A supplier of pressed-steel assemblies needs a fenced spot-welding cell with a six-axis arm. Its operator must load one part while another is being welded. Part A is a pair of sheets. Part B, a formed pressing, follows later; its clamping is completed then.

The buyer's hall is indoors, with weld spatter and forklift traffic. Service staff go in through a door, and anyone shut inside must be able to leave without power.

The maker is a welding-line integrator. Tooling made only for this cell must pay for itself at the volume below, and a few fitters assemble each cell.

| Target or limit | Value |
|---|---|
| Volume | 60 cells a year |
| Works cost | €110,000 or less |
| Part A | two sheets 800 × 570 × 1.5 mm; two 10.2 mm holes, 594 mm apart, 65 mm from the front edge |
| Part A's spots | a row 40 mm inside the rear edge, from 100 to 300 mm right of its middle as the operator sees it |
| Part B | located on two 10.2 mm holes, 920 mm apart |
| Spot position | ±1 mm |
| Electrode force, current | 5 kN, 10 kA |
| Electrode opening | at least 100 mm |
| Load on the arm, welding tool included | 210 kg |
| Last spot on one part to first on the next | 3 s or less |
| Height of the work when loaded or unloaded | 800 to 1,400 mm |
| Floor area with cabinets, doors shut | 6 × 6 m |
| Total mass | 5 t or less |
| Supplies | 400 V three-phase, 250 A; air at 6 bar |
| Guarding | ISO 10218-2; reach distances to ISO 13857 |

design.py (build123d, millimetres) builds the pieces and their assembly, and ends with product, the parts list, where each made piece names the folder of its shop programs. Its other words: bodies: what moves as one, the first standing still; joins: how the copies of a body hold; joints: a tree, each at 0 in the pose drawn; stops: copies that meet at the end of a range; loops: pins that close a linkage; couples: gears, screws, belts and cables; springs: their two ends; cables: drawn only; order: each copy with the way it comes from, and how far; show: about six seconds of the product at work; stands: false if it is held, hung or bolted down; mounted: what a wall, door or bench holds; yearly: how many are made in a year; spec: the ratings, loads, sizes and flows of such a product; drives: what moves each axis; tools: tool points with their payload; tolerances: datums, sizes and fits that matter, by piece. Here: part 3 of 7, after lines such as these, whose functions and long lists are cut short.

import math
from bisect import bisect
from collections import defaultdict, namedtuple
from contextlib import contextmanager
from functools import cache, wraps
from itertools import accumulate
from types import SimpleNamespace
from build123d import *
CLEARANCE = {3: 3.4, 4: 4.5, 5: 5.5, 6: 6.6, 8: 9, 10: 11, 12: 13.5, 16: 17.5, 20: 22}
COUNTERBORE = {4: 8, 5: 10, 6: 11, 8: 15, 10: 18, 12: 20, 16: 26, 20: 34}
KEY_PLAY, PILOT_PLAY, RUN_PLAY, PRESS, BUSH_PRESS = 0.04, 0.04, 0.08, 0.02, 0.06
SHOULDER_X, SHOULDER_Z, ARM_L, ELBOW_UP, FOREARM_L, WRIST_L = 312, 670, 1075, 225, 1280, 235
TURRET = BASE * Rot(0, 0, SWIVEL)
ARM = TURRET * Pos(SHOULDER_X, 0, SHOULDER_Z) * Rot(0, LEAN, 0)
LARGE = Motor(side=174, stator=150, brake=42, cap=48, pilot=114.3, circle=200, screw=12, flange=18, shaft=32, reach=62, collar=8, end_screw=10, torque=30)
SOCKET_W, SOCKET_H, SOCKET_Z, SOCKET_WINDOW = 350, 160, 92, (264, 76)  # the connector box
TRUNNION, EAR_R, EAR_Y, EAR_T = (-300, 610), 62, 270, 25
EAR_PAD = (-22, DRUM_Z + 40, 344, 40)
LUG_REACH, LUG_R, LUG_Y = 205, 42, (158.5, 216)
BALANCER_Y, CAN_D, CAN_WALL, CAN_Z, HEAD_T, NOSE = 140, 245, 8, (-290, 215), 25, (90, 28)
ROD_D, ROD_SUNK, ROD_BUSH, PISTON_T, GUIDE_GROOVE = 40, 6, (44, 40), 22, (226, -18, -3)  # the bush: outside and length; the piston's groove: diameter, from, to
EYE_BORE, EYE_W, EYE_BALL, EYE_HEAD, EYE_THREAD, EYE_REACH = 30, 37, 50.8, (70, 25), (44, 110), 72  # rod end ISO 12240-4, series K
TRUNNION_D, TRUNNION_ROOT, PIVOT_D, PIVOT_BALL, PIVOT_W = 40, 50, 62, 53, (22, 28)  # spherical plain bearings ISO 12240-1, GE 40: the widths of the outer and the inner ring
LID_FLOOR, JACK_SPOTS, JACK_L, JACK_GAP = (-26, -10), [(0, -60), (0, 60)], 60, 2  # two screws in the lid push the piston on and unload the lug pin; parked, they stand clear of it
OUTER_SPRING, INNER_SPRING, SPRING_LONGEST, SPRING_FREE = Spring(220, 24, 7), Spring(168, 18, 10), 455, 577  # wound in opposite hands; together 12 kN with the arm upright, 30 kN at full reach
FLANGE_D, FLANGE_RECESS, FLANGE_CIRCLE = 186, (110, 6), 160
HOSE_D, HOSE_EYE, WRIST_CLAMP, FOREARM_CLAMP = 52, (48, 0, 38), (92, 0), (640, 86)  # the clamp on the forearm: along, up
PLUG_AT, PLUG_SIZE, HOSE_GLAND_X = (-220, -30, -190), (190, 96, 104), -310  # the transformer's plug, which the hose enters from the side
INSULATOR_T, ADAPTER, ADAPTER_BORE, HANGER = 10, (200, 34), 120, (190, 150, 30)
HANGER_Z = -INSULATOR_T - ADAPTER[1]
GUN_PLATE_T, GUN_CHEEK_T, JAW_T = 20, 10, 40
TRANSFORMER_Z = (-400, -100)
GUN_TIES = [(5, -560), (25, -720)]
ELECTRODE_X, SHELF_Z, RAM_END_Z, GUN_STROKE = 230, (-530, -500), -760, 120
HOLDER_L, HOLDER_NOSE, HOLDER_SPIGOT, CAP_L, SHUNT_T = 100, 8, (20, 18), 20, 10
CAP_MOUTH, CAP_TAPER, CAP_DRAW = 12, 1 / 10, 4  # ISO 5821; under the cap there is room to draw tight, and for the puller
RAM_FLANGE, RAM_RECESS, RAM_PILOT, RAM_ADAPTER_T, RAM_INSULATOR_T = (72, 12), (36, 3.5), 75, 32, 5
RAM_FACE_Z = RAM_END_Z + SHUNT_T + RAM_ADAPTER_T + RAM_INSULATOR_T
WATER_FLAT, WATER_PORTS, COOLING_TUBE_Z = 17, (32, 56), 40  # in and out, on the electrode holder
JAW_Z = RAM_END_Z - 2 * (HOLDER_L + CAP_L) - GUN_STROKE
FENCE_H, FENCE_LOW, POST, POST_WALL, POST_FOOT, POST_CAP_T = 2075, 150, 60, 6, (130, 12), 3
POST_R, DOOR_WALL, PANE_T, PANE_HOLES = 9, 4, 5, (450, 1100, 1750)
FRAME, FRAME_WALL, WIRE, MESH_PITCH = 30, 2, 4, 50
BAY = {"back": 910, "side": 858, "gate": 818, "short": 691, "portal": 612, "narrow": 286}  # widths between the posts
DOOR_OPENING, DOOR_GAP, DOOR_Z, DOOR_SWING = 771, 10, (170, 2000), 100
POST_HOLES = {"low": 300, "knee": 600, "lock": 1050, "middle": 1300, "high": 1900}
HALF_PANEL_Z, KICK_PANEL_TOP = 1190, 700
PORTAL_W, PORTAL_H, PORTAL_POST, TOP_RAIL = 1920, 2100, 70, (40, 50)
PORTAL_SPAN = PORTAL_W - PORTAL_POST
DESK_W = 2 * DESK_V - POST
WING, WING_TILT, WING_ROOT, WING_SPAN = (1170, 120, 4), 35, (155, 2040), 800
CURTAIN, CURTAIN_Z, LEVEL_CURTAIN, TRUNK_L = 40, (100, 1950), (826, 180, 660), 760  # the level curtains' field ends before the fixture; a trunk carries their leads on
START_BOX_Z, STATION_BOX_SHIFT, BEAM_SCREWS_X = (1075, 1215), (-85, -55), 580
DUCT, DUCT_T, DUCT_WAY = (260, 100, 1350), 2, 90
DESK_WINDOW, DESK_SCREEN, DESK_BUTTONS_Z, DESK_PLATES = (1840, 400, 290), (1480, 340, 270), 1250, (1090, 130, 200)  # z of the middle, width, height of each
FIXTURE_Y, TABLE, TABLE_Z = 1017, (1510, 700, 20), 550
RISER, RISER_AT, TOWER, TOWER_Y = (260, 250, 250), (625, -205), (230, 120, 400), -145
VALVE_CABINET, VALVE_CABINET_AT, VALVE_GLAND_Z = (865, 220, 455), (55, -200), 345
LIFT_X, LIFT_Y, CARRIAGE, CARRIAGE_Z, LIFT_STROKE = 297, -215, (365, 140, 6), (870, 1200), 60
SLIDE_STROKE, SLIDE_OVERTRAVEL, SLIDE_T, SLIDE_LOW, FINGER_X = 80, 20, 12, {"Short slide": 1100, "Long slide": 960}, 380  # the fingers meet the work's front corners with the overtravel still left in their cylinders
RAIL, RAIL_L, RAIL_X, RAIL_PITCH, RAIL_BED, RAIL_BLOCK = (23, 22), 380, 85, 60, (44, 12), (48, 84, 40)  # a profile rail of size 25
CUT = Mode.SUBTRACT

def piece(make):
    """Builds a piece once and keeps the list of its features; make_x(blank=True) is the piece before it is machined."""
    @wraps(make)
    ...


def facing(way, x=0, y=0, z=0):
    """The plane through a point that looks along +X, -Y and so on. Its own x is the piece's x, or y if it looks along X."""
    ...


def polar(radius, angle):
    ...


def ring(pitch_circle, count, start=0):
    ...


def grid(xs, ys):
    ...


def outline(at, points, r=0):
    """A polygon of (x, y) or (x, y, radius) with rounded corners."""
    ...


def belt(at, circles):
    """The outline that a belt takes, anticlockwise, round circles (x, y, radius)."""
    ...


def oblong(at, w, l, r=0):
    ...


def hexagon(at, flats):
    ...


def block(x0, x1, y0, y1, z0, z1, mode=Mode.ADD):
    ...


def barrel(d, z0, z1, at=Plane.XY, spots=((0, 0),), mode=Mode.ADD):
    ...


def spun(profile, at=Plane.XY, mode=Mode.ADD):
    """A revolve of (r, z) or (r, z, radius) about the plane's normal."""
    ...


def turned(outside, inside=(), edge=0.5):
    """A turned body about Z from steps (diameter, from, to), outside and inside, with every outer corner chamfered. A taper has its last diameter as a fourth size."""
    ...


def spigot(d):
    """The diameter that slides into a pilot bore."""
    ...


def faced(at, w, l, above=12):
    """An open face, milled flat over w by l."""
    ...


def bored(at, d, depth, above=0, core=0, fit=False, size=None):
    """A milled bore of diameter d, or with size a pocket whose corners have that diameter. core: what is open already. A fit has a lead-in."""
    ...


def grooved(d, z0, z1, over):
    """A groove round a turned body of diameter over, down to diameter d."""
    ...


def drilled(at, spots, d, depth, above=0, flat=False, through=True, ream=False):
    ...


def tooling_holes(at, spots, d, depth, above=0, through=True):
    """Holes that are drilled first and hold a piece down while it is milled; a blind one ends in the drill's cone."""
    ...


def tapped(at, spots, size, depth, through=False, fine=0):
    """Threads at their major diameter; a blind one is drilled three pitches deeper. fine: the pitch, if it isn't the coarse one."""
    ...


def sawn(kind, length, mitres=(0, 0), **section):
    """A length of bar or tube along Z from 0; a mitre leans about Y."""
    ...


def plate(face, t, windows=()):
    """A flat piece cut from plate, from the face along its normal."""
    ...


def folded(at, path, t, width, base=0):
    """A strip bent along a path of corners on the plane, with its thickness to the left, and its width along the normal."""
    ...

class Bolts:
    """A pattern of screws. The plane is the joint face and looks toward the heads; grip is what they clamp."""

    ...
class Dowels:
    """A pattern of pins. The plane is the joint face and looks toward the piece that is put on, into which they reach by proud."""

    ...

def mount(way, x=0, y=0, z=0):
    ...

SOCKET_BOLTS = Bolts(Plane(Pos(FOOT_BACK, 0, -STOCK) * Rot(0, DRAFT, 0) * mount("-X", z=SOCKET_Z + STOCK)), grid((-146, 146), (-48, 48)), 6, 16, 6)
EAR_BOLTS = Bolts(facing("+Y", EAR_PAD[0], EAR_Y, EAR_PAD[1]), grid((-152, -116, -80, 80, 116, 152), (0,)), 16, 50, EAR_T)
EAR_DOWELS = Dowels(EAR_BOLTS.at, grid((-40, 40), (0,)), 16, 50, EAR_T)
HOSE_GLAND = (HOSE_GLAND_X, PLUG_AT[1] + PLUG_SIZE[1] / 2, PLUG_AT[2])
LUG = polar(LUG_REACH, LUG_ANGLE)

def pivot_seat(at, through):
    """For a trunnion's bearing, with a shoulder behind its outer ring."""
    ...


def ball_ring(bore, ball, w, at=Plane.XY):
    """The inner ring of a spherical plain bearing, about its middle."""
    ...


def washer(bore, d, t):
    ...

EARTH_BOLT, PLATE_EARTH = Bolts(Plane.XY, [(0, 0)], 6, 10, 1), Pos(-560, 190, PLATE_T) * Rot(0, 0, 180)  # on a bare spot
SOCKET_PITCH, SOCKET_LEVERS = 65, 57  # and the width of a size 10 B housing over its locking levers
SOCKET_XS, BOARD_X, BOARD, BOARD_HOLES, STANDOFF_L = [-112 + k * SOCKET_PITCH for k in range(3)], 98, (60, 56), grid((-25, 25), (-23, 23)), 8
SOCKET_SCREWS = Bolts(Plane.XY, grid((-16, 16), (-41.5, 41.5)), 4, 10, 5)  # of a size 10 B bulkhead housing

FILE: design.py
BATTERY_SCREWS = Bolts(Plane.XY, grid((0,), (-44, 44)), 4, 10, 5)


@piece
def make_connector_plate():
    t = SOCKET_BOLTS.grip
    with BuildPart() as part:
        plate(oblong(Plane.XY, SOCKET_W - 40, 120, 8), t, [oblong(facing("+Z", x), 35, 62, 3) for x in SOCKET_XS])
        barrel(CLEARANCE[SOCKET_BOLTS.size], 0, t, spots=SOCKET_BOLTS.spots, mode=CUT)
        barrel(10, 0, t, spots=[(BOARD_X, 0)], mode=CUT)
        for x in SOCKET_XS:
            SOCKET_SCREWS.moved(Pos(x, 0, t)).tap(through=t)
        BATTERY_SCREWS.moved(Pos(BOARD_X, 0, t)).tap(through=t)
        tapped(facing("+Z", BOARD_X, 0, t), BOARD_HOLES, 3, t, through=True)
    return part.part


def base_connector():
    with BuildPart() as part:
        extrude(oblong(Plane.XY, 43, 93, 5), SOCKET_SCREWS.grip)
        extrude(oblong(Plane.XY, 43, 68, 5), 70)
        for y in (-26, 26):
            extrude(oblong(facing("+Z", 0, y, 14), SOCKET_LEVERS, 20, 4), 22)
        extrude(oblong(facing("-Z"), 34, 60, 3), 22)
        SOCKET_SCREWS.cut()
    return part.part


@piece
def make_battery_box():
    with BuildPart() as part:
        extrude(oblong(Plane.XY, 76, 100, 5), BATTERY_SCREWS.grip)
        extrude(oblong(Plane.XY, 76, 76, 12), 75)
        barrel(9.8, -SOCKET_BOLTS.grip, 0)  # the gland of its lead
        BATTERY_SCREWS.cut()
    return part.part


@piece
def make_battery_board():
    with BuildPart() as part:
        extrude(oblong(Plane.XY, *BOARD), 1.6)
        barrel(3.2, 0, 1.6, spots=BOARD_HOLES, mode=CUT)
    return part.part


@piece
def make_board_standoff():
    with BuildPart() as part:
        extrude(hexagon(Plane.XY, 5.5), STANDOFF_L)
        barrel(3, -4, 0)
        tapped(Plane.XY.offset(STANDOFF_L), [(0, 0)], 3, 5.5)
    return part.part


# ---------------------------------------------------------------- balancer

PIVOT = (TURRET * Pos(TRUNNION[0], BALANCER_Y, TRUNNION[1])).position
ROD_EYE = (ARM * Pos(LUG[0], BALANCER_Y, LUG[1])).position
BALANCER = Plane(PIVOT, x_dir=Plane(TURRET).y_dir, z_dir=ROD_EYE - PIVOT).location
ROD_OUT = (ROD_EYE - PIVOT).length
ROD_IN = math.dist(TRUNNION, (SHOULDER_X, SHOULDER_Z)) - LUG_REACH
CAN_BORE, SPRING_SEAT = CAN_D - 2 * CAN_WALL, CAN_Z[1] - 8
ROD_L = round(ROD_IN - EYE_REACH - SPRING_SEAT + SPRING_LONGEST) + ROD_SUNK
PISTON_Z = ROD_OUT - EYE_REACH - ROD_L + ROD_SUNK
TRUNNION_SHOULDER, NOSE_Z = EAR_Y - BALANCER_Y - (PIVOT_W[1] - PIVOT_W[0]) / 2 - 0.5, SPRING_SEAT + HEAD_T + NOSE[1]
TRUNNION_END, ROD_GROUND = TRUNNION_SHOULDER + PIVOT_W[1] + 1.5, ROD_D - RUN_PLAY  # with its chrome the rod is f7

@piece
def make_balancer_can():
    """Bored for the piston's guide strip."""
    length = CAN_Z[1] - CAN_Z[0]
    with BuildPart() as part:
        turned([(CAN_D, 0, length)], [(CAN_BORE, 0, length)], 1)
        for way, side in (("+X", 1), ("-X", -1)):
            bored(facing(way, side * CAN_D / 2, 0, -CAN_Z[0]), TRUNNION_ROOT, CAN_WALL + 4)
    return part.part


@piece
def make_balancer_head():
    with BuildPart() as part:
        turned([(spigot(CAN_BORE), SPRING_SEAT, CAN_Z[1]), (CAN_D, CAN_Z[1], SPRING_SEAT + HEAD_T), (NOSE[0], SPRING_SEAT + HEAD_T, NOSE_Z)],
               [(ROD_D + 1.5, SPRING_SEAT, NOSE_Z - ROD_BUSH[1]), (ROD_BUSH[0], NOSE_Z - ROD_BUSH[1], NOSE_Z)], 2)
    return part.part


@piece
def make_balancer_lid():
    """Welded in all round, so that it would catch the piston, while a press holds the piston at the far end of its stroke. The middle hole is the can's vent."""
    low, high = LID_FLOOR
    with BuildPart() as part:
        turned([(CAN_D - 40, low, -12), (CAN_D, -12, 0), (CAN_BORE - 0.6, 0, 14)], [(30, low, high), (CAN_BORE - 44, high, 14)], 4)
        tapped(facing("-Z", z=low), JACK_SPOTS, 16, high - low, through=True)
    return part.part


@piece
def make_balancer_piston():
    """A cup, with the springs' seat on z = 0."""
    with BuildPart() as part:
        turned([(CAN_BORE - 1, -PISTON_T, 10)], [(CLEARANCE[16], -PISTON_T, -ROD_SUNK), (ROD_D, -ROD_SUNK, 0), (OUTER_SPRING.d + 2, 0, 10)], 1)
        grooved(*GUIDE_GROOVE, CAN_BORE - 1)
    return part.part


@piece
def make_guide_strip():
    d, low, high = GUIDE_GROOVE
    return washer(d, CAN_BORE - 0.2, high - low - 0.2)


@piece
def make_balancer_rod():
    with BuildPart() as part:
        sawn("round", ROD_L, d=ROD_GROUND)
        tapped(facing("-Z"), [(0, 0)], 16, 34)
        tapped(Plane.XY.offset(ROD_L), [(0, 0)], EYE_BORE, EYE_THREAD[1] - EYE_REACH + 10, fine=2)
    return part.part


def coil(spring):
    return washer(spring.d - 2 * spring.wire, spring.d, SPRING_SEAT - PISTON_Z)


@piece
def make_trunnion():
    with BuildPart() as part:
        turned([(TRUNNION_ROOT - 0.2, CAN_BORE / 2, TRUNNION_SHOULDER), (TRUNNION_D, TRUNNION_SHOULDER, TRUNNION_END)], edge=1)
    return part.part


@piece
def make_bearing_ge40_outer_ring():
    with BuildPart() as part:
        turned([(PIVOT_D, -PIVOT_W[0] / 2, PIVOT_W[0] / 2)])
        Sphere((PIVOT_BALL + RUN_PLAY) / 2, mode=CUT)
    return part.part


@piece
def make_bearing_ge40_inner_ring():
    return ball_ring(TRUNNION_D - 0.01, PIVOT_BALL, PIVOT_W[1])


@piece
def make_ear_plate():
    at = facing("+Y", 0, EAR_Y, 0)
    with BuildPart() as part:
        half = EAR_PAD[2] / 2 - 20
        plate(belt(at, [(TRUNNION[0], -TRUNNION[1], EAR_R), (EAR_PAD[0] + half, -EAR_PAD[1], 30), (EAR_PAD[0] - half, -EAR_PAD[1], 30)]), EAR_T)
        EAR_BOLTS.clear()
        EAR_DOWELS.through(EAR_T)
        tooling_holes(at.offset(EAR_T), [(-250, -530), (-190, -420), (-40, -400)], 9, EAR_T)
        pivot_seat(facing("-Y", TRUNNION[0], EAR_Y, TRUNNION[1]), EAR_T + 0.5)
    return part.part


@piece
def make_rod_end():
    """The eye's middle on the origin, its axis along X, the shank toward -Z."""
    with BuildPart() as part:
        barrel(EYE_HEAD[0], -EYE_HEAD[1] / 2, EYE_HEAD[1] / 2, facing("+X"))
        barrel(EYE_BORE, -EYE_THREAD[1], -EYE_BALL / 2 - 3)
        Sphere((EYE_BALL + RUN_PLAY) / 2, mode=CUT)
    return part.part


@piece
def make_rod_end_ball():
    return ball_ring(EYE_BORE, EYE_BALL, EYE_W, facing("+X"))


LUG_PIN_L = LUG_Y[1] - LUG_Y[0] + EYE_W - 1


@piece
def make_lug_pin():
    with BuildPart() as part:
        turned([(42, -10, 0), (EYE_BORE - 0.02, 0, LUG_PIN_L)], edge=1)
        tapped(Plane.XY.offset(LUG_PIN_L), [(0, 0)], LARGE.end_screw, 24)
    return part.part


# ---------------------------------------------------------------- gun

GUN_Y = HANGER[1] / 2
TOOL_BOLTS = Bolts(facing("-Z"), [polar(FLANGE_CIRCLE / 2, a + b) for a in (0, 180) for b in (-45, -15, 15, 45)], 10, 90, INSULATOR_T + ADAPTER[1] + HANGER[2] + 5)
BOLT_SLEEVE, SLEEVE_COLLAR = 14, 3  # they insulate the gun from these screws
SIDES = (("-Y", -1), ("+Y", 1))


def both_sides(y, spots, size, length, grip, kind=Bolts):
    """Screws or dowels from the left and from the right, at places (x, z)."""
    return [kind(facing(way, 0, side * y, 0), [(x, -side * z) for x, z in spots], size, length, grip) for way, side in SIDES]


HANGER_BOLTS = both_sides(GUN_Y, grid((-76, -14, 14, 76), (HANGER_Z - HANGER[2] / 2,)), 10, 35, GUN_PLATE_T)
HANGER_DOWELS = both_sides(GUN_Y, grid((-38, 38), (HANGER_Z - HANGER[2] / 2,)), 12, 40, GUN_PLATE_T, Dowels)
ADAPTER_PIN = Dowels(Plane.XY.offset(-INSULATOR_T), [(0, -FLANGE_CIRCLE / 2)], 10, 20, 6)  # across from the tool flange's pin; neither reaches through the insulator
ADAPTER_DOWELS = Dowels(facing("-Z", z=HANGER_Z), ring(FLANGE_CIRCLE, 2), 10, 40, 26)
TRANSFORMER_BOLTS = both_sides(GUN_Y, grid((-52, 52), (-140, -370)), 10, 35, GUN_PLATE_T)
SHELF_BOLTS = both_sides(GUN_Y - GUN_CHEEK_T, grid((ELECTRODE_X - 62, ELECTRODE_X, ELECTRODE_X + 62), (sum(SHELF_Z) / 2,)), 8, 25, GUN_CHEEK_T)
SHELF_DOWELS = both_sides(GUN_Y - GUN_CHEEK_T, grid((ELECTRODE_X - 31, ELECTRODE_X + 31), (sum(SHELF_Z) / 2,)), 8, 24, GUN_CHEEK_T, Dowels)
MANIFOLD_BOLTS = both_sides(GUN_Y - GUN_CHEEK_T, grid((335,), (-590, -670)), 8, 25, GUN_CHEEK_T)
CYLINDER_BOLTS = Bolts(facing("-Z", ELECTRODE_X, 0, SHELF_Z[1]), grid((-40, 40), (-40, 40)), 8, 45, SHELF_Z[1] - SHELF_Z[0])
TERMINAL_BOLTS = Bolts(facing("+Y", 0, -JAW_T / 2, 0), grid((-25, 20), (-TRANSFORMER_Z[0] + 32,)), 10, 55, JAW_T)
JAW_SOCKET, JAW_TIP, JAW_STOCK = HOLDER_SPIGOT[1] + 1, 53, 3
JAW_BOLT = Bolts(facing("-Z", ELECTRODE_X, 0, JAW_Z - JAW_SOCKET), [(0, 0)], 10, 55, JAW_TIP - JAW_SOCKET)
HOLDER_BOLT = Bolts(Plane.XY.offset(RAM_END_Z + JAW_SOCKET), [(0, 0)], 10, 30, 9)
RAM_BOLTS = Bolts(Plane.XY.offset(RAM_FACE_Z - RAM_INSULATOR_T), ring(56, 4, 45), 6, 35, RAM_INSULATOR_T + RAM_FLANGE[1] + 3.6)
TIE_WASHER_T, THIN_NUT_T, TIE_SLEEVE, RAM_SLEEVE = 5, 6, 24, 9
TIE_BOLTS = Bolts(facing("-Y", 0, GUN_Y + GUN_PLATE_T + TIE_WASHER_T, 0), GUN_TIES, 12, 220, 2 * (GUN_Y + GUN_PLATE_T + TIE_WASHER_T))  # their 36 of thread begin 16 before the nuts
SHUNT_D, SHUNT_ENDS = 32, ((110, 62, TRANSFORMER_Z[0] - 20), (ELECTRODE_X, 60, RAM_END_Z - 32))  # where it leaves the terminal and the lug, both toward +Y


@piece
def make_gun_insulator():
    """Centred in the tool flange and in the adapter, and clocked by a pin in each."""
    with BuildPart() as part:
        turned([(spigot(ADAPTER_BORE), -INSULATOR_T - 5, -INSULATOR_T), (FLANGE_D, -INSULATOR_T, 0), (spigot(FLANGE_RECESS[0]), 0, 5)])
        drilled(facing("-Z", z=-INSULATOR_T), TOOL_BOLTS.spots, CLEARANCE[10], INSULATOR_T)
        drilled(Plane.XY, ring(FLANGE_CIRCLE, 2, 90), ADAPTER_PIN.d, INSULATOR_T, ream=True)
    return part.part


def sleeve(hole, length, bore, collar, collar_t):
    with BuildPart() as part:
        turned([(hole - 0.4, 0.5 - length, 0), (collar, 0, collar_t)], [(bore, 0.5 - length, collar_t)], 0.3)
    return part.part


@piece
def make_bolt_sleeve():
    return sleeve(BOLT_SLEEVE, ADAPTER[1] + HANGER[2], 10.5, 20, SLEEVE_COLLAR)


@piece
def make_ram_sleeve():
    return sleeve(RAM_SLEEVE, RAM_FLANGE[1], 6.3, 13, 2)


@piece
def make_gun_adapter():
    with BuildPart() as part:
        turned([(ADAPTER[0], HANGER_Z, -INSULATOR_T)], [(ADAPTER_BORE, HANGER_Z, -INSULATOR_T)], 1)
        drilled(facing("-Z", z=HANGER_Z), TOOL_BOLTS.spots, BOLT_SLEEVE, ADAPTER[1])
        ADAPTER_PIN.seat()
        ADAPTER_DOWELS.seat()
    return part.part


@piece
def make_gun_hanger():
    with BuildPart() as part:
        block(-HANGER[0] / 2, HANGER[0] / 2, -GUN_Y, GUN_Y, HANGER_Z - HANGER[2], HANGER_Z)
        bored(facing("+Z", z=HANGER_Z), 90, HANGER[2] + 0.5)
        drilled(facing("+Z", z=HANGER_Z), TOOL_BOLTS.spots, BOLT_SLEEVE, HANGER[2])
        ADAPTER_DOWELS.through(HANGER[2])
        for bolts, pins in zip(HANGER_BOLTS, HANGER_DOWELS):
            bolts.tap()
            pins.seat()
    return part.part


@piece
def make_gun_plate():
    at = facing("-Y", 0, -GUN_Y, 0)
    with BuildPart() as part:
        plate(belt(at, [(-80, HANGER_Z - 10, 10), (-50, -500, 30), (*GUN_TIES[1], 46), (55, -480, 30), (80, HANGER_Z - 10, 10)]), GUN_PLATE_T,
              [oblong(facing("-Y", x, -GUN_Y, z), w, l, 12) for x, z, w, l in ((0, -290, 36, 110), (5, -485, 56, 70))])
        for bolts in (HANGER_BOLTS[0], TRANSFORMER_BOLTS[0]):
            bolts.clear()
        HANGER_DOWELS[0].through(GUN_PLATE_T)
        drilled(at.offset(GUN_PLATE_T), GUN_TIES, TIE_SLEEVE, GUN_PLATE_T, ream=True)
        tapped(at.offset(GUN_PLATE_T), grid((-52, 52), (-235, -290, -425)), 6, GUN_PLATE_T, through=True)  # for hose ties
    return part.part


@piece
def make_gun_cheek():
    at = facing("-Y", 0, GUN_CHEEK_T - GUN_Y, 0)
    with BuildPart() as part:
        plate(outline(at, [(-205, -630), (-205, -770), (300, -770), (360, -700), (360, -560), (310, -495), (120, -495), (60, -470), (-50, -470), (-75, -600)], 14), GUN_CHEEK_T)
        SHELF_BOLTS[0].cut()
        MANIFOLD_BOLTS[0].cut()
        SHELF_DOWELS[0].through(GUN_CHEEK_T)
        drilled(at.offset(GUN_CHEEK_T), GUN_TIES, TIE_SLEEVE, GUN_CHEEK_T, ream=True)
    return part.part


@piece
def make_gun_shelf():
    with BuildPart() as part:
        block(ELECTRODE_X - 75, ELECTRODE_X + 75, GUN_CHEEK_T - GUN_Y, GUN_Y - GUN_CHEEK_T, *SHELF_Z)
        bored(CYLINDER_BOLTS.at.offset(CYLINDER_BOLTS.grip), RAM_PILOT, CYLINDER_BOLTS.grip + 0.5, fit=True)
        CYLINDER_BOLTS.clear()
        for bolts, pins in zip(SHELF_BOLTS, SHELF_DOWELS):
            bolts.tap()
            pins.seat()
    return part.part


@piece
def make_gun_jaw():
    """The fixed arm, which carries the weld current back to the transformer. It is tinned, and its two contact faces get no paint."""
    at, top, low, end = facing("-Y", 0, JAW_T / 2, 0), TRANSFORMER_Z[0] - 8, JAW_Z - JAW_TIP, ELECTRODE_X + 24
    with BuildPart() as part:
        plate(outline(at, [(-50, top, 10), (-50, low - 45, 140), (170, low - 45, 30), (205, low - JAW_STOCK, 10), (end, low - JAW_STOCK, 3), (end, JAW_Z + JAW_STOCK, 3),
                           (ELECTRODE_X - 24, JAW_Z + JAW_STOCK, 4), (ELECTRODE_X - 38, JAW_Z - 4, 10), (62, JAW_Z - 4, 70), (62, top - 70, 20), (42, top, 10)]), JAW_T)
        for x, z in ((ELECTRODE_X, JAW_Z + 12), (end, low - 12)):  # the holder's seat, and the screw's
            bored(facing("-Y", x, -JAW_T / 2, z), 20, JAW_T + 0.5, size=(90, 24))
        drilled(at.offset(JAW_T), GUN_TIES, TIE_SLEEVE, JAW_T, ream=True)
        TERMINAL_BOLTS.clear()
        drilled(facing("+Z", ELECTRODE_X, 0, JAW_Z), [(0, 0)], HOLDER_SPIGOT[0], JAW_SOCKET, through=False, ream=True)
        spun([(0, 0), (HOLDER_SPIGOT[0] / 2, 0), (0, 0.3 * HOLDER_SPIGOT[0])], JAW_BOLT.at, CUT)  # the drill's point
        JAW_BOLT.clear()
    return part.part


@piece
def make_jaw_insulator():
    """Its spigots line up the jaw, the cheek and the plate."""
    cheek, end = GUN_Y - GUN_CHEEK_T, GUN_Y + GUN_PLATE_T - 1
    with BuildPart() as part:
        turned([(spigot(TIE_SLEEVE), 0.5, JAW_T / 2), (50, JAW_T / 2, cheek), (spigot(TIE_SLEEVE), cheek, end)], [(13, 0.5, end)])
    return part.part


@piece
def make_ram_adapter():
    """Holds the shunt and the moving electrode, and is live with them."""
    low, high = RAM_END_Z + SHUNT_T, RAM_BOLTS.at.origin.Z
    socket, head, recess = HOLDER_BOLT.at.origin.Z, HOLDER_BOLT.at.origin.Z + HOLDER_BOLT.grip, high - RAM_RECESS[1]
    with BuildPart() as part:
        turned([(RAM_FLANGE[0], low, high)], [(HOLDER_SPIGOT[0], low, socket), (CLEARANCE[10], socket, head), (COUNTERBORE[10], head, recess), (RAM_RECESS[0], recess, high)])
        RAM_BOLTS.tap()
    return part.part


@piece
def make_ram_insulator():
    """Keeps the weld current off the cylinder."""
    low, pilot = RAM_BOLTS.at.origin.Z, spigot(RAM_RECESS[0])
    with BuildPart() as part:
        turned([(pilot, low - 3, low), (RAM_FLANGE[0], low, RAM_FACE_Z), (pilot, RAM_FACE_Z, RAM_FACE_Z + 3)])
        drilled(Plane.XY.offset(RAM_FACE_Z), RAM_BOLTS.spots, CLEARANCE[RAM_BOLTS.size], RAM_INSULATOR_T)
    return part.part


@piece
def make_electrode_holder():
    """Water comes in at the lower port, runs up the cooling tube into the cap, and comes back round the tube to the upper port."""
    nose, step, ports = HOLDER_L + HOLDER_NOSE, WATER_PORTS[1] - 6, [(0, z) for z in WATER_PORTS]
    with BuildPart() as part:
        turned([(spigot(HOLDER_SPIGOT[0]), -HOLDER_SPIGOT[1], 0), (40, 0, 68), (24, 68, HOLDER_L - CAP_DRAW),
                (CAP_MOUTH + CAP_TAPER * CAP_DRAW, HOLDER_L - CAP_DRAW, nose, CAP_MOUTH - CAP_TAPER * HOLDER_NOSE)], edge=0.4)
        faced(facing("+X", WATER_FLAT, 0, 34), 30, 76, 3.5)
        tapped(facing("-Z", z=-HOLDER_SPIGOT[1]), [(0, 0)], JAW_BOLT.size, 23)
        drilled(Plane.XY.offset(nose), [(0, 0)], 8, nose - step, through=False)
        spun([(0, step - 2.4), (4, step), (0, step)], mode=CUT)  # the drill's point leads the tube in
        drilled(Plane.XY.offset(step), [(0, 0)], 5.1, step - WATER_PORTS[0] + 3, through=False)
        tapped(facing("+X", WATER_FLAT), ports, 10, 9, fine=1)
        drilled(facing("+X", WATER_FLAT), ports, 4.5, WATER_FLAT, through=False)
    return part.part


@piece
def make_cooling_tube():
    with BuildPart() as part:
        sawn("tube", HOLDER_L + HOLDER_NOSE - COOLING_TUBE_Z, d=5, wall=0.5)
    return part.part


@piece
def make_hose_barb():
    with BuildPart() as part:
        extrude(hexagon(Plane.XY, 14), 5)
        barrel(10, -8, 0)
        spun([(0, 5), (3, 5), *[(r, z) for z in (9, 13, 17, 21) for r in (3, 3.5)], (3, 25), (0, 25)])
        barrel(4, -8, 25, mode=CUT)
    return part.part


@piece
def make_shunt_lug():
    """The shunt's pressed end, clamped between the ram's adapter and its electrode holder, and cranked to pass under the cheek."""
    _, end, low = SHUNT_ENDS[1]
    with BuildPart() as part:
        extrude(oblong(facing("+Z", 0, (end - 22) / 2), 44, end + 22, 8), SHUNT_T)
        extrude(oblong(facing("-Z", 0, end - 15), 44, 30, 8), RAM_END_Z - low + SHUNT_D / 2 + 2)
        barrel(HOLDER_SPIGOT[0] + 0.2, 0, SHUNT_T, mode=CUT)
    return part.part


@piece
def make_electrode_cap():
    """As it sits when it has been driven onto the taper."""
    mouth, deep = (CAP_MOUTH - PRESS) / 2, 10.5
    with BuildPart() as part:
        spun([(mouth, 0), (8, 0), (8, CAP_L, 5), (0, CAP_L), (0, deep), (mouth - CAP_TAPER * deep / 2, deep)])
    return part.part


@piece
def make_transformer():
    low, high = TRANSFORMER_Z
    with BuildPart() as part:
        extrude(oblong(Plane.XY.offset(low), 150, 2 * GUN_Y, 8), high - low)
        block(75, 110, -45, 45, low + 120, high - 30)
        barrel(26, 110, 135, facing("+X", z=high - 70), [(-22, 0), (22, 0)])
        block(-45, 40, -JAW_T / 2 - 26, -JAW_T / 2, low - 55, low)
        block(48, SHUNT_ENDS[0][0] + SHUNT_D / 2 + 2, JAW_T / 2 + 6, SHUNT_ENDS[0][1], low - 40, low)
        for bolts in (*TRANSFORMER_BOLTS, TERMINAL_BOLTS):
            bolts.tap()
    return part.part


@piece
def make_transformer_plug():
    with BuildPart() as part:
        barrel(64, 75, 10 - PLUG_AT[0], facing("-X", 0, *PLUG_AT[1:]))
        extrude(oblong(facing("-X", *PLUG_AT), *PLUG_SIZE[1:], 12), PLUG_SIZE[0])
        barrel(HOSE_D + 18, 0, 20, facing("+Y", *HOSE_GLAND))
        barrel(HOSE_D + 4, 0, 20, facing("+Y", *HOSE_GLAND), mode=CUT)
    return part.part


@piece
def make_gun_cylinder():
    """An electric cylinder with its motor folded back beside it, under one belt cover."""
    at, fold = facing("+Z", ELECTRODE_X, 0, SHELF_Z[1]), 180
    with BuildPart() as part:
        extrude(oblong(at, 112, 112, 14), 190)
        extrude(oblong(at.offset(140), 118, 118, 16), 50)
        barrel(spigot(RAM_PILOT), -20, 0, at)
        extrude(oblong(facing("+Z", ELECTRODE_X, fold, SHELF_Z[1] - 40), 104, 104, 12), 230)
        extrude(oblong(facing("+Z", ELECTRODE_X, fold / 2, SHELF_Z[1] + 190), 126, fold + 130, 38), 14)
        extrude(oblong(facing("+Z", ELECTRODE_X, fold / 2, SHELF_Z[1] + 204), 120, fold + 124, 36), 48)
        chamfer(part.faces().sort_by(Axis.Z)[-1].edges(), 9)
        barrel(40 + RUN_PLAY, -20, 186, at, mode=CUT)
        CYLINDER_BOLTS.tap()
    return part.part


@piece
def make_gun_ram():
    top = RAM_FACE_Z + RAM_FLANGE[1]
    with BuildPart() as part:
        turned([(RAM_FLANGE[0], RAM_FACE_Z, top), (40, top, SHELF_Z[1] + 186)])
        barrel(RAM_RECESS[0], RAM_FACE_Z, RAM_FACE_Z + RAM_RECESS[1], mode=CUT)
        barrel(RAM_SLEEVE, RAM_FACE_Z, top, spots=RAM_BOLTS.spots, mode=CUT)
    return part.part


@piece
def make_water_manifold():
    with BuildPart() as part:
        block(315, 385, GUN_CHEEK_T - GUN_Y, GUN_Y - GUN_CHEEK_T, -700, -560)
        barrel(24, 385, 415, facing("+X", z=-630), grid((-30, 30), (-35, 35)))
        for bolts in MANIFOLD_BOLTS:
            bolts.tap()
    return part.part


# ---------------------------------------------------------------- fence

PANEL_H = FENCE_H - FENCE_LOW
POST_L = FENCE_H - POST_FOOT[1] - POST_CAP_T
DOOR_W = DOOR_OPENING - 2 * DOOR_GAP
ANCHOR_SPOTS, PORTAL_ANCHOR_SPOTS = [(-48, -48), (48, 48)], [(0, 62), (0, 118)]
PANEL_LEVELS = {"full": ("low", "high"), "half": ("middle", "high"), "kick": ("low", "knee")}
POST_TUBE = dict(w=POST, h=POST, wall=POST_WALL, r=POST_R)
FITTING_SCREW = (6, 16, 10)  # size, length and grip of those that hold a bought box on a post
LOCK_BOLTS, DOOR_BOX_BOLTS = Bolts(Plane.XY, grid((0,), (-100, 40)), *FITTING_SCREW), Bolts(Plane.XY, grid((0,), (-50, 50)), *FITTING_SCREW)
ON_THE_LOCK_POST = (("Door lock", "lock", LOCK_BOLTS), ("Door box", "middle", DOOR_BOX_BOLTS))
HANDLE_BOLTS = Bolts(Plane.XY, grid((0,), (-30, 30)), 4, 12, 8)
BOLT_BAR, BOLT_Z, BOLT_THROW, BOLT_CATCH, GRIP_X = (30, 14), 8, 35, 18, 22  # the door's bolt
# From inside, a red button frees the lock, with or without power, and a grip draws the bolt; their stems pass through the post and the door's bar
ESCAPE_D, ESCAPE_GRIP_X, ESCAPE_BUTTON_Y = 12, 42, -45
ESCAPE_SLOT = (ESCAPE_GRIP_X + BOLT_THROW / 2, BOLT_THROW + ESCAPE_D + 4, ESCAPE_D + 4)  # its middle from the stile's, length and width
PANE_BOLTS = Bolts(Plane.XY, grid([side * (BAY["side"] - FRAME) / 2 for side in (-1, 1)], [z - (FENCE_LOW + FENCE_H) / 2 for z in PANE_HOLES]), 6, 45, FRAME, "Button screw")
BOX_WALL, BUTTON_THREAD = 5, dict(size=22, depth=10, through=True, fine=1.5)


def wall_taps(way, half, heights, wall, start, size=6):
    """Tapped holes up the middle of one wall of a post."""
    for z in heights:
        tapped(facing(way, *(Vector(facing(way).z_dir) * half + (0, 0, z - start))), [(0, 0)], size, wall, through=True)


def frame_tube(length, holes=(), start=0, taps=(), wall=FRAME_WALL, across=()):
    """A member of a mitred frame, measured over its corners; its +X side is the frame's outside. A screw's head passes the inner wall and clamps the outer one."""
    with BuildPart() as part:
        sawn("box", length - FRAME, (-45, 45), w=FRAME, h=FRAME, wall=wall, r=1.5 * wall)
        if holes:
            for way, side, d in (("+X", 1, CLEARANCE[6]), ("-X", -1, COUNTERBORE[6])):
                drilled(facing(way, side * FRAME / 2), [(0, side * (POST_HOLES[h] - start - FRAME / 2)) for h in holes], d, wall)
        for way in ("+Y", "-Y"):
            wall_taps(way, FRAME / 2, taps, wall, start + FRAME / 2, 4)
        for z in across:
            drilled(facing("-Y", 0, -FRAME / 2, z - start - FRAME / 2), [(0, 0)], CLEARANCE[6], FRAME)
    return part.part


def mesh(w, h):
    """Welded wire mesh for a frame of w by h, which it laps by half its width."""
    w, h = w - FRAME, h - FRAME
    columns, rows = round(w / MESH_PITCH), round(h / MESH_PITCH)
    across, up = (w - WIRE) / columns, (h - WIRE) / rows
    opening = Wire.make_rect(across - WIRE, up - WIRE)
    with BuildPart() as part:
        extrude(Face(Wire.make_rect(w, h), [place * opening for place in GridLocations(across, up, columns, rows).local_locations]), WIRE, dir=(0, 0, 1), clean=False)
    return part.part


@piece
def make_post():
    with BuildPart() as part:
        sawn("box", POST_L, **POST_TUBE)
        for ways, levels in ((("+X", "-X"), ("low", "knee", "middle", "high")), (("+Y", "-Y"), PANEL_LEVELS["full"])):
            for way in ways:
                wall_taps(way, POST / 2, [POST_HOLES[h] for h in levels], POST_WALL, POST_FOOT[1])
    return part.part


@piece
def make_lock_post():
    with BuildPart() as part:
        sawn("box", POST_L, **POST_TUBE)
        wall_taps("-X", POST / 2, [POST_HOLES[h] for h in PANEL_LEVELS["full"]], POST_WALL, POST_FOOT[1])
        wall_taps("-Y", POST / 2, [POST_HOLES[level] + y for _, level, bolts in ON_THE_LOCK_POST for _, y in bolts.spots], POST_WALL, POST_FOOT[1])
        wall_taps("+Y", POST / 2, [POST_HOLES["middle"] + y for _, y in DOOR_BOX_BOLTS.spots], POST_WALL, POST_FOOT[1])
        drilled(facing("-Y", 0, -POST / 2, POST_HOLES["lock"] + ESCAPE_BUTTON_Y - POST_FOOT[1]), [(0, 0)], CLEARANCE[ESCAPE_D], POST)
    return part.part


@piece
def make_corner_post():
    """Round, for panels that meet at 135 degrees."""
    with BuildPart() as part:
        sawn("tube", POST_L, d=POST, wall=POST_WALL)
        for angle in (0, 135):
            tapped(Plane(Rot(0, 0, angle) * mount("+X", POST / 2)), [(0, POST_HOLES[h] - POST_FOOT[1]) for h in PANEL_LEVELS["full"]], 6, POST_WALL + 0.5, through=True)
    return part.part


def flat(face, t, holes=(), d=0):
    with BuildPart() as part:
        plate(face, t)
        if holes:
            barrel(d, 0, t, spots=holes, mode=CUT)
    return part.part


def tube(length, w, h, wall, r):
    with BuildPart() as part:
        sawn("box", length, w=w, h=h, wall=wall, r=r)
    return part.part


TOWER_V = 70


@piece
def make_desk_lintel():
    with BuildPart() as part:
        sawn("box", DESK_W, **POST_TUBE)
        wall_taps("+X", POST / 2, [DESK_W / 2 + TOWER_V], POST_WALL, 0)
    return part.part


DESK_T, DESK_TOP, DESK_FLANGE = 2, FENCE_H - POST - POST_CAP_T - 1, 52
DESK_BUTTON_XS = (-95, -50, -5, 45, 110)
SCREEN_BOLTS = Bolts(facing("-Z"), grid((10 - DESK_SCREEN[1] / 2, DESK_SCREEN[1] / 2 - 10), (-90, 90)), 3, 6, DESK_T)


def infill(w, low, high, levels, base):
    """A tray between two posts: x along the fence, its face at y = base."""
    inward = -math.copysign(DESK_FLANGE, base)
    path = [(-w / 2, base + inward), (-w / 2, base), (w / 2, base), (w / 2, base + inward)]
    folded(Plane.XY.offset(low), path if base < 0 else path[::-1], DESK_T, high - low, 1)
    for way, side in (("+X", 1), ("-X", -1)):
        barrel(CLEARANCE[6], -DESK_T, 0, facing(way, side * w / 2), [(0, side * POST_HOLES[h]) for h in levels], CUT)


@piece
def make_desk_panel():
    front = facing("-Y", 0, -POST / 2, 0)
    with BuildPart() as part:
        infill(DESK_W, KICK_PANEL_TOP + 2, DESK_TOP, PANEL_LEVELS["half"], -POST / 2)
        for z, w, h in (DESK_WINDOW, DESK_SCREEN):
            extrude(oblong(facing("-Y", 0, -POST / 2, z), w - 40, h - 40, 4), -DESK_T, mode=CUT)
        SCREEN_BOLTS.moved(mount("-Y", 0, -POST / 2, DESK_SCREEN[0])).cut()
        barrel(22.3, -DESK_T, 0, front, grid(DESK_BUTTON_XS, (DESK_BUTTONS_Z,)), CUT)
    return part.part


FENCE_BOX, FENCE_BOX_Z = (560, 600, 130), 850
FENCE_BOX_BOLTS = Bolts(facing("+Y", 0, -POST / 2, FENCE_BOX_Z), grid((-240, 240), (-260, 260)), 6, 12, DESK_T)


@piece
def make_infill_panel():
    with BuildPart() as part:
        infill(BAY["short"], FENCE_LOW, HALF_PANEL_Z - 2, PANEL_LEVELS["kick"], -POST / 2)
        FENCE_BOX_BOLTS.cut()
    return part.part


@piece
def make_window_frame():
    with BuildPart() as part:
        plate(oblong(Plane.XY, *DESK_WINDOW[1:], 3), 3, [oblong(Plane.XY, DESK_WINDOW[1] - 50, DESK_WINDOW[2] - 50, 3)])
    return part.part


@piece
def make_screen():
    with BuildPart() as part:
        extrude(oblong(Plane.XY, *DESK_SCREEN[1:], 6), 8)
        extrude(oblong(Plane.XY.offset(7), DESK_SCREEN[1] - 36, DESK_SCREEN[2] - 36), 1, mode=CUT)
        extrude(oblong(facing("-Z"), DESK_SCREEN[1] - 40.4, DESK_SCREEN[2] - 40.4, 4), 50)
        tapped(SCREEN_BOLTS.at, SCREEN_BOLTS.spots, SCREEN_BOLTS.size, 5)
    return part.part


def button(head, high):
    """For a 22 mm hole."""
    with BuildPart() as part:
        spun([(0, -45), (11, -45), (11, 0), (14.5, 0), (14.5, high / 2), (head / 2 + 0.5, high / 2 + 0.5), (head / 2, high, 3), (0, high)])
    return part.part


def drum(d, high, stud=0):
    with BuildPart() as part:
        turned([(6, -stud, 0)] * bool(stud) + [(d, 0, high)], edge=2)
    return part.part


def housing(w, h, deep, screws=(), size=6, grip=10, studs=None, buttons=(), lead=None, boss=()):
    """A bought box that stands on z = 0, with counterbored holes for its screws. One that takes buttons is hollow, with a gland for their lead."""
    with BuildPart() as part:
        extrude(oblong(Plane.XY, w, h, min(w, h) / 12), deep)
        chamfer(part.faces().sort_by(Axis.Z)[-1].edges(), min(w, h, deep) / 14)
        if buttons:
            extrude(oblong(Plane.XY.offset(BOX_WALL), w - 2 * BOX_WALL, h - 2 * BOX_WALL, min(w, h) / 12), deep - 2 * BOX_WALL, mode=CUT)
            barrel(COUNTERBORE[size] + 5, 1, deep - 2, spots=screws)
            x, y, z, _ = lead[-1]
            barrel(BOX_LEAD_D, 0, BOX_WALL, facing("+Y", x, y, z), mode=CUT)
        if screws:
            Bolts(Plane.XY, screws, size, 0, grip).clear(sunk=deep - grip)
        if studs:
            studs.tap()
        for at in buttons:
            barrel(30, -BUTTON_THREAD["depth"], -2, Plane(at))
            tapped(Plane(at), [(0, 0)], **BUTTON_THREAD)
        if boss:
            x, y, d, high = boss
            spun([(0, 0), (d / 2, 0), (d / 2, high, 4), (0, high)], facing("+Z", x, y, deep))
    return part.part


# The buttons of each box, on its own axes
BUTTONS = {"Start box": [("Stop button", Pos(0, 28, 60)), ("Start button", Pos(0, -32, 60))],
           "Station box": [("Stop button", mount("+X", 120, -90, 33))],
           "Door box": [("Push button", Pos(0, 0, 80))],
           "Stop box": [("Stop button", Pos(0, 0, 80))],  # inside the door
           "Button box": [("Stop button", mount("+Y", 115, 55, 40))]}
# The way of each box's lead, from its lowest button's terminals to the gland in its floor
BOX_LEAD_D = 6
BOX_LEADS = {"Start box": [(0, -43, 22, "-Y"), (14, -73, 22, "-Y"), (14, -100, 22, "-Y")],
             "Station box": [(85, -101, 33, "-Y"), (85, -125, 33, "-Y"), (85, -150, 33, "-Y")],
             **dict.fromkeys(("Door box", "Stop box"), [(0, -11, 42, "-Y"), (15, -50, 42, "-Y"), (15, -75, 42, "-Y")]),
             "Button box": [(104, 18, 40, "-X"), (40, 18, 40, "-X"), (0, -25, 40, "-Y"), (0, -55, 40, "-Y")]}


def button_box(name, *sizes, **words):
    return housing(*sizes, buttons=[at for _, at in BUTTONS[name]], lead=BOX_LEADS[name], **words)


SERVICES_H, SERVICES_Z = 800, 670
SERVICES_BOLTS = Bolts(Plane.XY, [(0, POST_HOLES[h] - SERVICES_Z) for h in PANEL_LEVELS["kick"]], *FITTING_SCREW)
HINGE_D, HINGE_L, HINGE_LEAF, HINGE_ZS = 16, 100, (4, 9), (450, 1700)
HINGE_OUT = POST / 2 + HINGE_LEAF[1]  # of the pin, from the fence's middle


@piece
def make_hinge_pin_half():
    """About the pin; the post lies toward +X and +Y. A horn stops the door when it is open."""
    with BuildPart() as part:
        turned([(HINGE_D, 0, HINGE_L / 2), (9, HINGE_L / 2, HINGE_L - 10)])
        block(0, 40, *HINGE_LEAF, 0, HINGE_L / 2 - 1)
        with Locations(Rot(0, 0, DOOR_SWING)):
            block(-34, -14, -8, HINGE_LEAF[0], 10, HINGE_L - 20)
            block(-16, 0, -4, HINGE_LEAF[0], 10, HINGE_L / 2 - 1)
    return part.part


@piece
def make_hinge_socket_half():
    with BuildPart() as part:
        turned([(HINGE_D, HINGE_L / 2, HINGE_L)], [(9 + RUN_PLAY, HINGE_L / 2, HINGE_L - 8), (0, HINGE_L - 8, HINGE_L)])
        block(-36, -5, *HINGE_LEAF, HINGE_L / 2 + 1, HINGE_L)
    return part.part


def bolt_way(x0, x1, play):
    block(x0, x1, -BOLT_BAR[0] / 2 - play, BOLT_BAR[0] / 2 + play, BOLT_Z - play, BOLT_Z + BOLT_BAR[1] + play, CUT)


@piece
def make_door_lock():
    """On the post's outer face, with a pocket for the bolt and a tongue beside the post for the door to shut against."""
    with BuildPart() as part:
        extrude(oblong(facing("+Z", 0, -30), 50, 190, 5), 44)
        LOCK_BOLTS.clear(sunk=34)
        bolt_way(23 - BOLT_CATCH, 25, 0.5)
        block(20, 36, -110, -70, 0, 8)
        block(POST / 2 + 2, POST / 2 + 8, -110, -70, -FRAME - 6, 0)
        block(POST / 2 + 2, POST / 2 + DOOR_GAP + 12, -110, -70, -FRAME - 6, -FRAME)
        tapped(facing("-Z", 0, ESCAPE_BUTTON_Y), [(0, 0)], ESCAPE_D, 15)
    return part.part


@piece
def make_escape_button():
    """Its sleeve screws into the lock's back, and the push rod runs inside it."""
    with BuildPart() as part:
        turned([(ESCAPE_D, -12, POST), (44, POST, POST + 14), (24, POST + 14, POST + 24), (40, POST + 24, POST + 36)], edge=2)
    return part.part


BOLT_TIP = 25 - BOLT_CATCH - (POST + FRAME) / 2 - DOOR_GAP  # when shot, from the door stile's middle


@piece
def make_door_handle():
    """The bolt's case; the stems of both grips run in its slots."""
    x, length, w = ESCAPE_SLOT
    with BuildPart() as part:
        extrude(oblong(facing("+Z", 41), 108, 90, 8), 28)
        bolt_way(-14, ESCAPE_GRIP_X + BOLT_THROW + 13, 0.1)
        extrude(oblong(facing("+Z", x), length, w, w / 2), BOLT_Z, mode=CUT)
        extrude(oblong(facing("+Z", GRIP_X + BOLT_THROW / 2, 0, BOLT_Z), 20 + BOLT_THROW, 20.2, 2), 30, mode=CUT)
        HANDLE_BOLTS.clear(sunk=20)
    return part.part


@piece
def make_door_bolt():
    with BuildPart() as part:
        block(BOLT_TIP, ESCAPE_GRIP_X + 12, -BOLT_BAR[0] / 2, BOLT_BAR[0] / 2, BOLT_Z, BOLT_Z + BOLT_BAR[1])
        chamfer(part.faces().sort_by(Axis.X)[0].edges(), 2)
        extrude(oblong(facing("+Z", GRIP_X, 0, BOLT_Z), 20, 20, 4), 48)
        extrude(oblong(facing("+Z", GRIP_X + 46, 0, 54), 120, 26, 13), 18)
        tapped(facing("-Z", ESCAPE_GRIP_X, 0, BOLT_Z), [(0, 0)], 8, BOLT_BAR[1], through=True)
    return part.part


@piece
def make_escape_grip():
    """z = 0 on the bolt's back; it leaves 35 for the fingers over the mesh."""
    knob = BOLT_Z + FRAME + WIRE + 35
    with BuildPart() as part:
        turned([(8, -12, 0), (ESCAPE_D, 0, knob), (40, knob, knob + 25)], edge=2)
    return part.part


# ---------------------------------------------------------------- portals

PORTAL_TUBE = dict(w=PORTAL_POST, h=PORTAL_POST, wall=POST_WALL, r=POST_R)
PORTAL_TOP = PORTAL_H + TOP_RAIL[0]
WING_BOLTS = Bolts(Plane.XY, [(0, -28), (0, 28)], 4, 10, 6)


@piece
def make_portal_post():
    """Its +X side is the portal's outside."""
    half, start = PORTAL_POST / 2, POST_FOOT[1]
    with BuildPart() as part:
        sawn("box", PORTAL_H - half - start, (0, 45), **PORTAL_TUBE)
        for way in ("+Y", "-Y", "-X"):
            wall_taps(way, half, [POST_HOLES["low"], POST_HOLES["high"]], POST_WALL, start)
        for way in ("+Y", "-Y", "+X"):
            wall_taps(way, half, START_BOX_Z, POST_WALL, start)
    return part.part

@piece
def make_portal_beam():
    with BuildPart() as part:
        sawn("box", PORTAL_SPAN, (-45, 45), **PORTAL_TUBE)
        wall_taps("+X", PORTAL_POST / 2, [(PORTAL_SPAN + side * WING_SPAN) / 2 for side in (-1, 1)], POST_WALL, 0)
        wall_taps("-Y", PORTAL_POST / 2, [PORTAL_SPAN / 2 + side * BEAM_SCREWS_X for side in (-1, 1)], POST_WALL, 0, 10)  # for a sign
    return part.part


@piece
def make_top_rail():
    with BuildPart() as part:
        sawn("rect", PORTAL_W, w=TOP_RAIL[0], h=TOP_RAIL[1], r=4)
        drilled(facing("+X", TOP_RAIL[0] / 2), [(0, (PORTAL_W + side * WING_SPAN) / 2) for side in (-1, 1)], CLEARANCE[6], TOP_RAIL[0])
    return part.part


def wing_seat(side):
    """Where a tilted plate lies under the end of its bracket."""
    y, z = polar(60, WING_TILT)
    return Pos(0, side * (WING_ROOT[0] + y), WING_ROOT[1] + z) * Rot(side * WING_TILT, 0, 0)


@piece
def make_wing_bracket():
    y, z = polar(105, WING_TILT)
    half = [(50, PORTAL_TOP), WING_ROOT, (WING_ROOT[0] + y, WING_ROOT[1] + z)]
    with BuildPart() as part:
        folded(facing("+X", -20), [(-y, z) for y, z in half[::-1]] + half, WING_BOLTS.grip, 40, 2)
        barrel(CLEARANCE[6], PORTAL_TOP, PORTAL_TOP + WING_BOLTS.grip, mode=CUT)
        for side in (-1, 1):
            WING_BOLTS.moved(wing_seat(side)).cut()
    return part.part


@piece
def make_wing():
    with BuildPart() as part:
        plate(oblong(Plane.XY.offset(-WING[2]), WING[0], WING[1] - 14, 4), WING[2])
        for x in (-WING_SPAN / 2, WING_SPAN / 2):
            WING_BOLTS.moved(Pos(x, 0, 0)).tap(through=WING[2])
    return part.part


STAND_L, STAND_T, STAND_W = 860, 4, 64
STAND_Y, LEVEL_Y, STAND_ANCHORS = 515, CURTAIN / 2 + 5 + LEVEL_CURTAIN[2] / 2, grid((-8,), (-400, 400))
TRUNK_Y = LEVEL_Y + LEVEL_CURTAIN[2] / 2 + 2
LEVEL_BOLTS = Bolts(Plane.XY.offset(LEVEL_CURTAIN[1]), grid((0,), (-380, 100)), 4, 12, 8)
TRUNK_BOLTS = Bolts(LEVEL_BOLTS.at, grid((0,), (225, 380)), 4, 8, 2)


@piece
def make_curtain_stand():
    """A channel along Y, open toward -X."""
    half, high = STAND_W / 2, LEVEL_CURTAIN[1]
    with BuildPart() as part:
        folded(facing("-Y", 0, STAND_L / 2, 0), [(-half, 0), (half, 0), (half, high), (-half, high)], STAND_T, STAND_L, 1)
        barrel(CLEARANCE[12], 0, STAND_T, Plane.XY, STAND_ANCHORS, CUT)
        tapped(LEVEL_BOLTS.at, sorted({(x, side * y) for x, y in LEVEL_BOLTS.spots + TRUNK_BOLTS.spots for side in (-1, 1)}), LEVEL_BOLTS.size, STAND_T, through=True)  # for either side
    return part.part


@piece
def make_curtain_trunk():
    """Its -Y side is the top, through which the screws' heads pass."""
    with BuildPart() as part:
        sawn("box", TRUNK_L, w=CURTAIN, h=CURTAIN, wall=TRUNK_BOLTS.grip, r=3)
        for way, side, d in (("-Y", -1, COUNTERBORE[4]), ("+Y", 1, CLEARANCE[4])):
            drilled(facing(way, 0, side * CURTAIN / 2), [(0, side * (TRUNK_Y - STAND_Y - y)) for _, y in TRUNK_BOLTS.spots], d, TRUNK_BOLTS.grip)
    return part.part


@piece
def make_duct():
    w, h, length = DUCT
    with BuildPart() as part:
        folded(facing("+X"), [(w / 2 + 25, 0), (w / 2, 0), (w / 2, h), (-w / 2, h), (-w / 2, 0), (-w / 2 - 25, 0)][::-1], DUCT_T, length, 2)
        barrel(DUCT_WAY, h, h + DUCT_T, spots=[(length / 2, 0)], mode=CUT)
        barrel(CLEARANCE[6], 0, DUCT_T, spots=grid((100, length - 100), (-w / 2 - 16, w / 2 + 16)), mode=CUT)
    return part.part


def cabinet(w, deep, high, doors=1, plinth=100, latches=(), slots=(), gland=(), studs=()):
    """A bought cabinet on its plinth, its doors toward -Y. latches and gland: (x, z) on the doors; slots: y of the lifting slots in its sides; studs: the screws that go into it."""
    front = facing("-Y", 0, -deep / 2, 0)
    with BuildPart() as part:
        block(-w / 2 + 12, w / 2 - 12, -deep / 2 + 30, deep / 2 - 12, 0, plinth)
        block(-w / 2, w / 2, -deep / 2 + 22, deep / 2, plinth, high)
        for k in range(doors):
            extrude(oblong(facing("-Y", (k + 0.5) * w / doors - w / 2, 22 - deep / 2, (plinth + high) / 2), w / doors - 6, high - plinth - 6, 5), 22)
        for x, z in latches:
            extrude(oblong(facing("-Y", x, -deep / 2, z), 22, 60, 6), 8)
        for (way, side), y in grid((("-X", -1), ("+X", 1)), slots):
            extrude(oblong(facing(way, side * (w / 2 - 12), y, plinth - 28), 80, 20, 10), -30, mode=CUT)
        if gland:
            barrel(28, 0, 16, front, [gland])
        for bolts in studs:
            bolts.tap()
    return part.part


@piece
def make_cabinet_handle():
    with BuildPart() as part:
        extrude(outline(facing("+X", -7), [(-80, 0), (80, 0), (80, 44, 12), (-80, 44, 12)]), 14)
        block(-7, 7, -66, 66, 0, 30, CUT)
    return part.part


# ---------------------------------------------------------------- fixtures

TABLE_UNDER = TABLE_Z - TABLE[2]
LIFT_BOLTS = Bolts(Plane.XY, grid((-150, 150), (-38, 38)), 10, 40, 24)
YOKE_BOLTS = Bolts(Plane.XY.offset(CARRIAGE_Z[0] - TABLE_Z), grid((-70, 70), (0,)), 8, 20, CARRIAGE[2])
PENDANT_BOLTS = Bolts(facing("-Y", 0, -TABLE[1] / 2, TABLE_Z - TABLE[2] / 2), grid((-120, 120), (0,)), 6, 20, 10)
CLAMP_BASE_BOLTS = Bolts(Plane.XY, grid((-38, 38), (0,)), 8, 20, 12)
SENSOR_BOLTS, SENSOR_UNDER = Bolts(Plane.XY, grid((0,), (-18, 6)), 5, 16, 10), 35  # its middle under the work
CRADLE_PIN = (0, 200)
# On each valve cabinet's back, under the table: the valve that lets the station's air out, and a scanner that sees who goes past the fixture, 300 over the floor
VALVE_BACK, GUARD_BOLTS, AIR_PORTS, SCAN_Y = VALVE_CABINET_AT[1] + VALVE_CABINET[1] / 2, Bolts(Plane.XY, grid((-62, 62), (0,)), *FITTING_SCREW), (60, -35, 55), 45
GUARD_UNITS = {name: mount("+Y", x, VALVE_BACK, z) * Rot(0, 0, 180) for name, x, z in (("Exhaust valve", -100, 200), ("Floor scanner", 120, 300 - SCAN_Y))}

# The slides, on the front of a tower: y up from its middle, z out of its face
TOWER_Z = TABLE_Z + RISER[0]
TOWER_MIDDLE, SLIDE_Z = TOWER_Z + TOWER[2] / 2, RAIL_BED[1] + RAIL_BLOCK[2]
BLOCK_Y, PIN_UNIT, PIN_ROD_D = (RAIL_L - RAIL_BLOCK[1]) / 2, (60, -156, 26, SLIDE_Z - 4), 16  # the cylinder: width, from, to, height
ROD_LOCK_L = 45  # each cylinder ends in a lock that a spring closes when the air is let out
PIN_UNIT_BOLTS = Bolts(Plane.XY, grid((-22, 22), (PIN_UNIT[1] + 14, PIN_UNIT[2] - 14)), *FITTING_SCREW)
RAIL_BOLTS = Bolts(Plane.XY.offset(RAIL_BED[1]), [(0, RAIL_PITCH * (k - 2.5)) for k in range(6)], 6, 20, 11)
BLOCK_BOLTS = Bolts(Plane.XY.offset(SLIDE_Z), grid((-17.5, 17.5), (-17.5, 17.5)), 6, 20, SLIDE_T)
PIN_YOKE_BOLTS = Bolts(Plane.XY.offset(SLIDE_Z), grid((-18, 18), (BLOCK_Y,)), 8, 40, 2 * SLIDE_T)
GUIDE_X, TOWER_WALL = 122, 6
TUBE_WAYS, TUBE_WAY_D, TABLE_EARTH = {"Lift table": grid((-200, 200), (-120,)), "Plain table": [(-120, -120)]}, 40, mount("-Z", 120, -40, TABLE_UNDER)  # for air tubes, and the earth screw


def table(name):
    with BuildPart() as part:
        plate(oblong(Plane.XY.offset(TABLE_UNDER), TABLE[0], TABLE[1], 6), TABLE[2])
        barrel(TUBE_WAY_D, TABLE_UNDER, TABLE_Z, spots=TUBE_WAYS[name], mode=CUT)
        for x in (-LIFT_X, LIFT_X) * (name == "Lift table"):
            LIFT_BOLTS.moved(Pos(x, LIFT_Y, TABLE_Z)).tap(through=TABLE[2])
        PENDANT_BOLTS.tap()
        EARTH_BOLT.moved(TABLE_EARTH).tap()
    return part.part


def grommet(hole, length):
    with BuildPart() as part:
        turned([(hole + 0.6, -length, 0), (hole + 8, 0, 3)], [(hole - 6, -length, 3)], 1)
    return part.part


@piece
def make_riser():
    """Along Z; its +X side is the top, its -Y side the front."""
    high, deep, length = RISER
    with BuildPart() as part:
        sawn("box", length, w=high, h=deep, wall=8, r=16)
        for x in (-62, 48):
            bored(facing("-Y", x, -deep / 2, length / 2), 72, 8.5)
        tooling_holes(facing("-Y", 0, -deep / 2, length / 2), grid((-95, 95), (-100, 100)), 9, deep)
    return part.part


@piece
def make_slide_tower():
    with BuildPart() as part:
        sawn("box", TOWER[2], w=TOWER[0], h=TOWER[1], wall=TOWER_WALL, r=9)
        PIN_UNIT_BOLTS.moved(mount("-Y", 0, -TOWER[1] / 2, TOWER[2] / 2)).tap(through=TOWER_WALL)
    return part.part


@piece
def make_clamp_seat():
    with BuildPart() as part:
        plate(oblong(Plane.XY, 130, 130, 6), 12)
        CLAMP_BASE_BOLTS.moved(Pos(0, 0, 12)).tap(through=12)
    return part.part


CLAMP_PIVOT, CLAMP_TIP = 190, (400, 335)


def clamp_shut(at, work_z):
    """The angle at which a clamp's tip comes down on the work, and how far it then reaches."""
    drop, radius = at.position.Z + CLAMP_PIVOT - work_z, math.hypot(*CLAMP_TIP)
    return round(math.degrees(math.atan2(*CLAMP_TIP[::-1]) + math.asin(drop / radius)), 2), round(math.sqrt(radius ** 2 - drop ** 2))


@piece
def make_power_clamp():
    with BuildPart() as part:
        block(-52, 52, -40, 40, 0, CLAMP_BASE_BOLTS.grip)
        extrude(oblong(Plane.XY, 56, 84, 8), CLAMP_PIVOT + 34)
        block(-80, -20, -30, 30, 110, 180)
        block(-14.1, 40, -14.1, 14.1, CLAMP_PIVOT - 32, CLAMP_PIVOT + 40, CUT)
        block(-40, 0, -14.1, 14.1, CLAMP_PIVOT - 8, CLAMP_PIVOT + 40, CUT)
        barrel(20 + RUN_PLAY, -36, 36, facing("+Y", z=CLAMP_PIVOT), mode=CUT)
        CLAMP_BASE_BOLTS.cut()
    return part.part


@piece
def make_power_clamp_arm():
    with BuildPart() as part:
        extrude(outline(facing("-Y", 0, 14, CLAMP_PIVOT), [(-14, -14, 13.9), (14, -14, 13.9), (18, 345, 20), CLAMP_TIP, (CLAMP_TIP[0], 362), (-18, 385, 30)]), 28)
        barrel(20, -35.9, 35.9, facing("+Y", z=CLAMP_PIVOT))
    return part.part


@piece
def make_lift_cylinder():
    top = CARRIAGE_Z[0] - TABLE_Z - 22
    with BuildPart() as part:
        extrude(oblong(Plane.XY, 340, 104, 8), LIFT_BOLTS.grip)
        extrude(oblong(Plane.XY, 98, 98, 24), top)
        extrude(oblong(Plane.XY.offset(top - ROD_LOCK_L), 102, 102, 24), ROD_LOCK_L)
        for d, high in ((72, LIFT_BOLTS.grip + 10), (52, 130)):
            barrel(d, 0, high, spots=grid((-GUIDE_X, GUIDE_X), (0,)))
        barrel(30 + RUN_PLAY, 12, 130, spots=grid((-GUIDE_X, GUIDE_X), (0,)), mode=CUT)
        barrel(24 + RUN_PLAY, 60, CARRIAGE_Z[0] - TABLE_Z, mode=CUT)
        LIFT_BOLTS.cut()
    return part.part


@piece
def make_lift_rods():
    top = CARRIAGE_Z[0] - TABLE_Z
    with BuildPart() as part:
        extrude(oblong(Plane.XY.offset(top - 22), 300, 60, 20), 22)
        barrel(30, 14, top - 22, spots=grid((-GUIDE_X, GUIDE_X), (0,)))
        barrel(24, 62, CARRIAGE_Z[1] - TABLE_Z - 30)
        YOKE_BOLTS.tap()
    return part.part
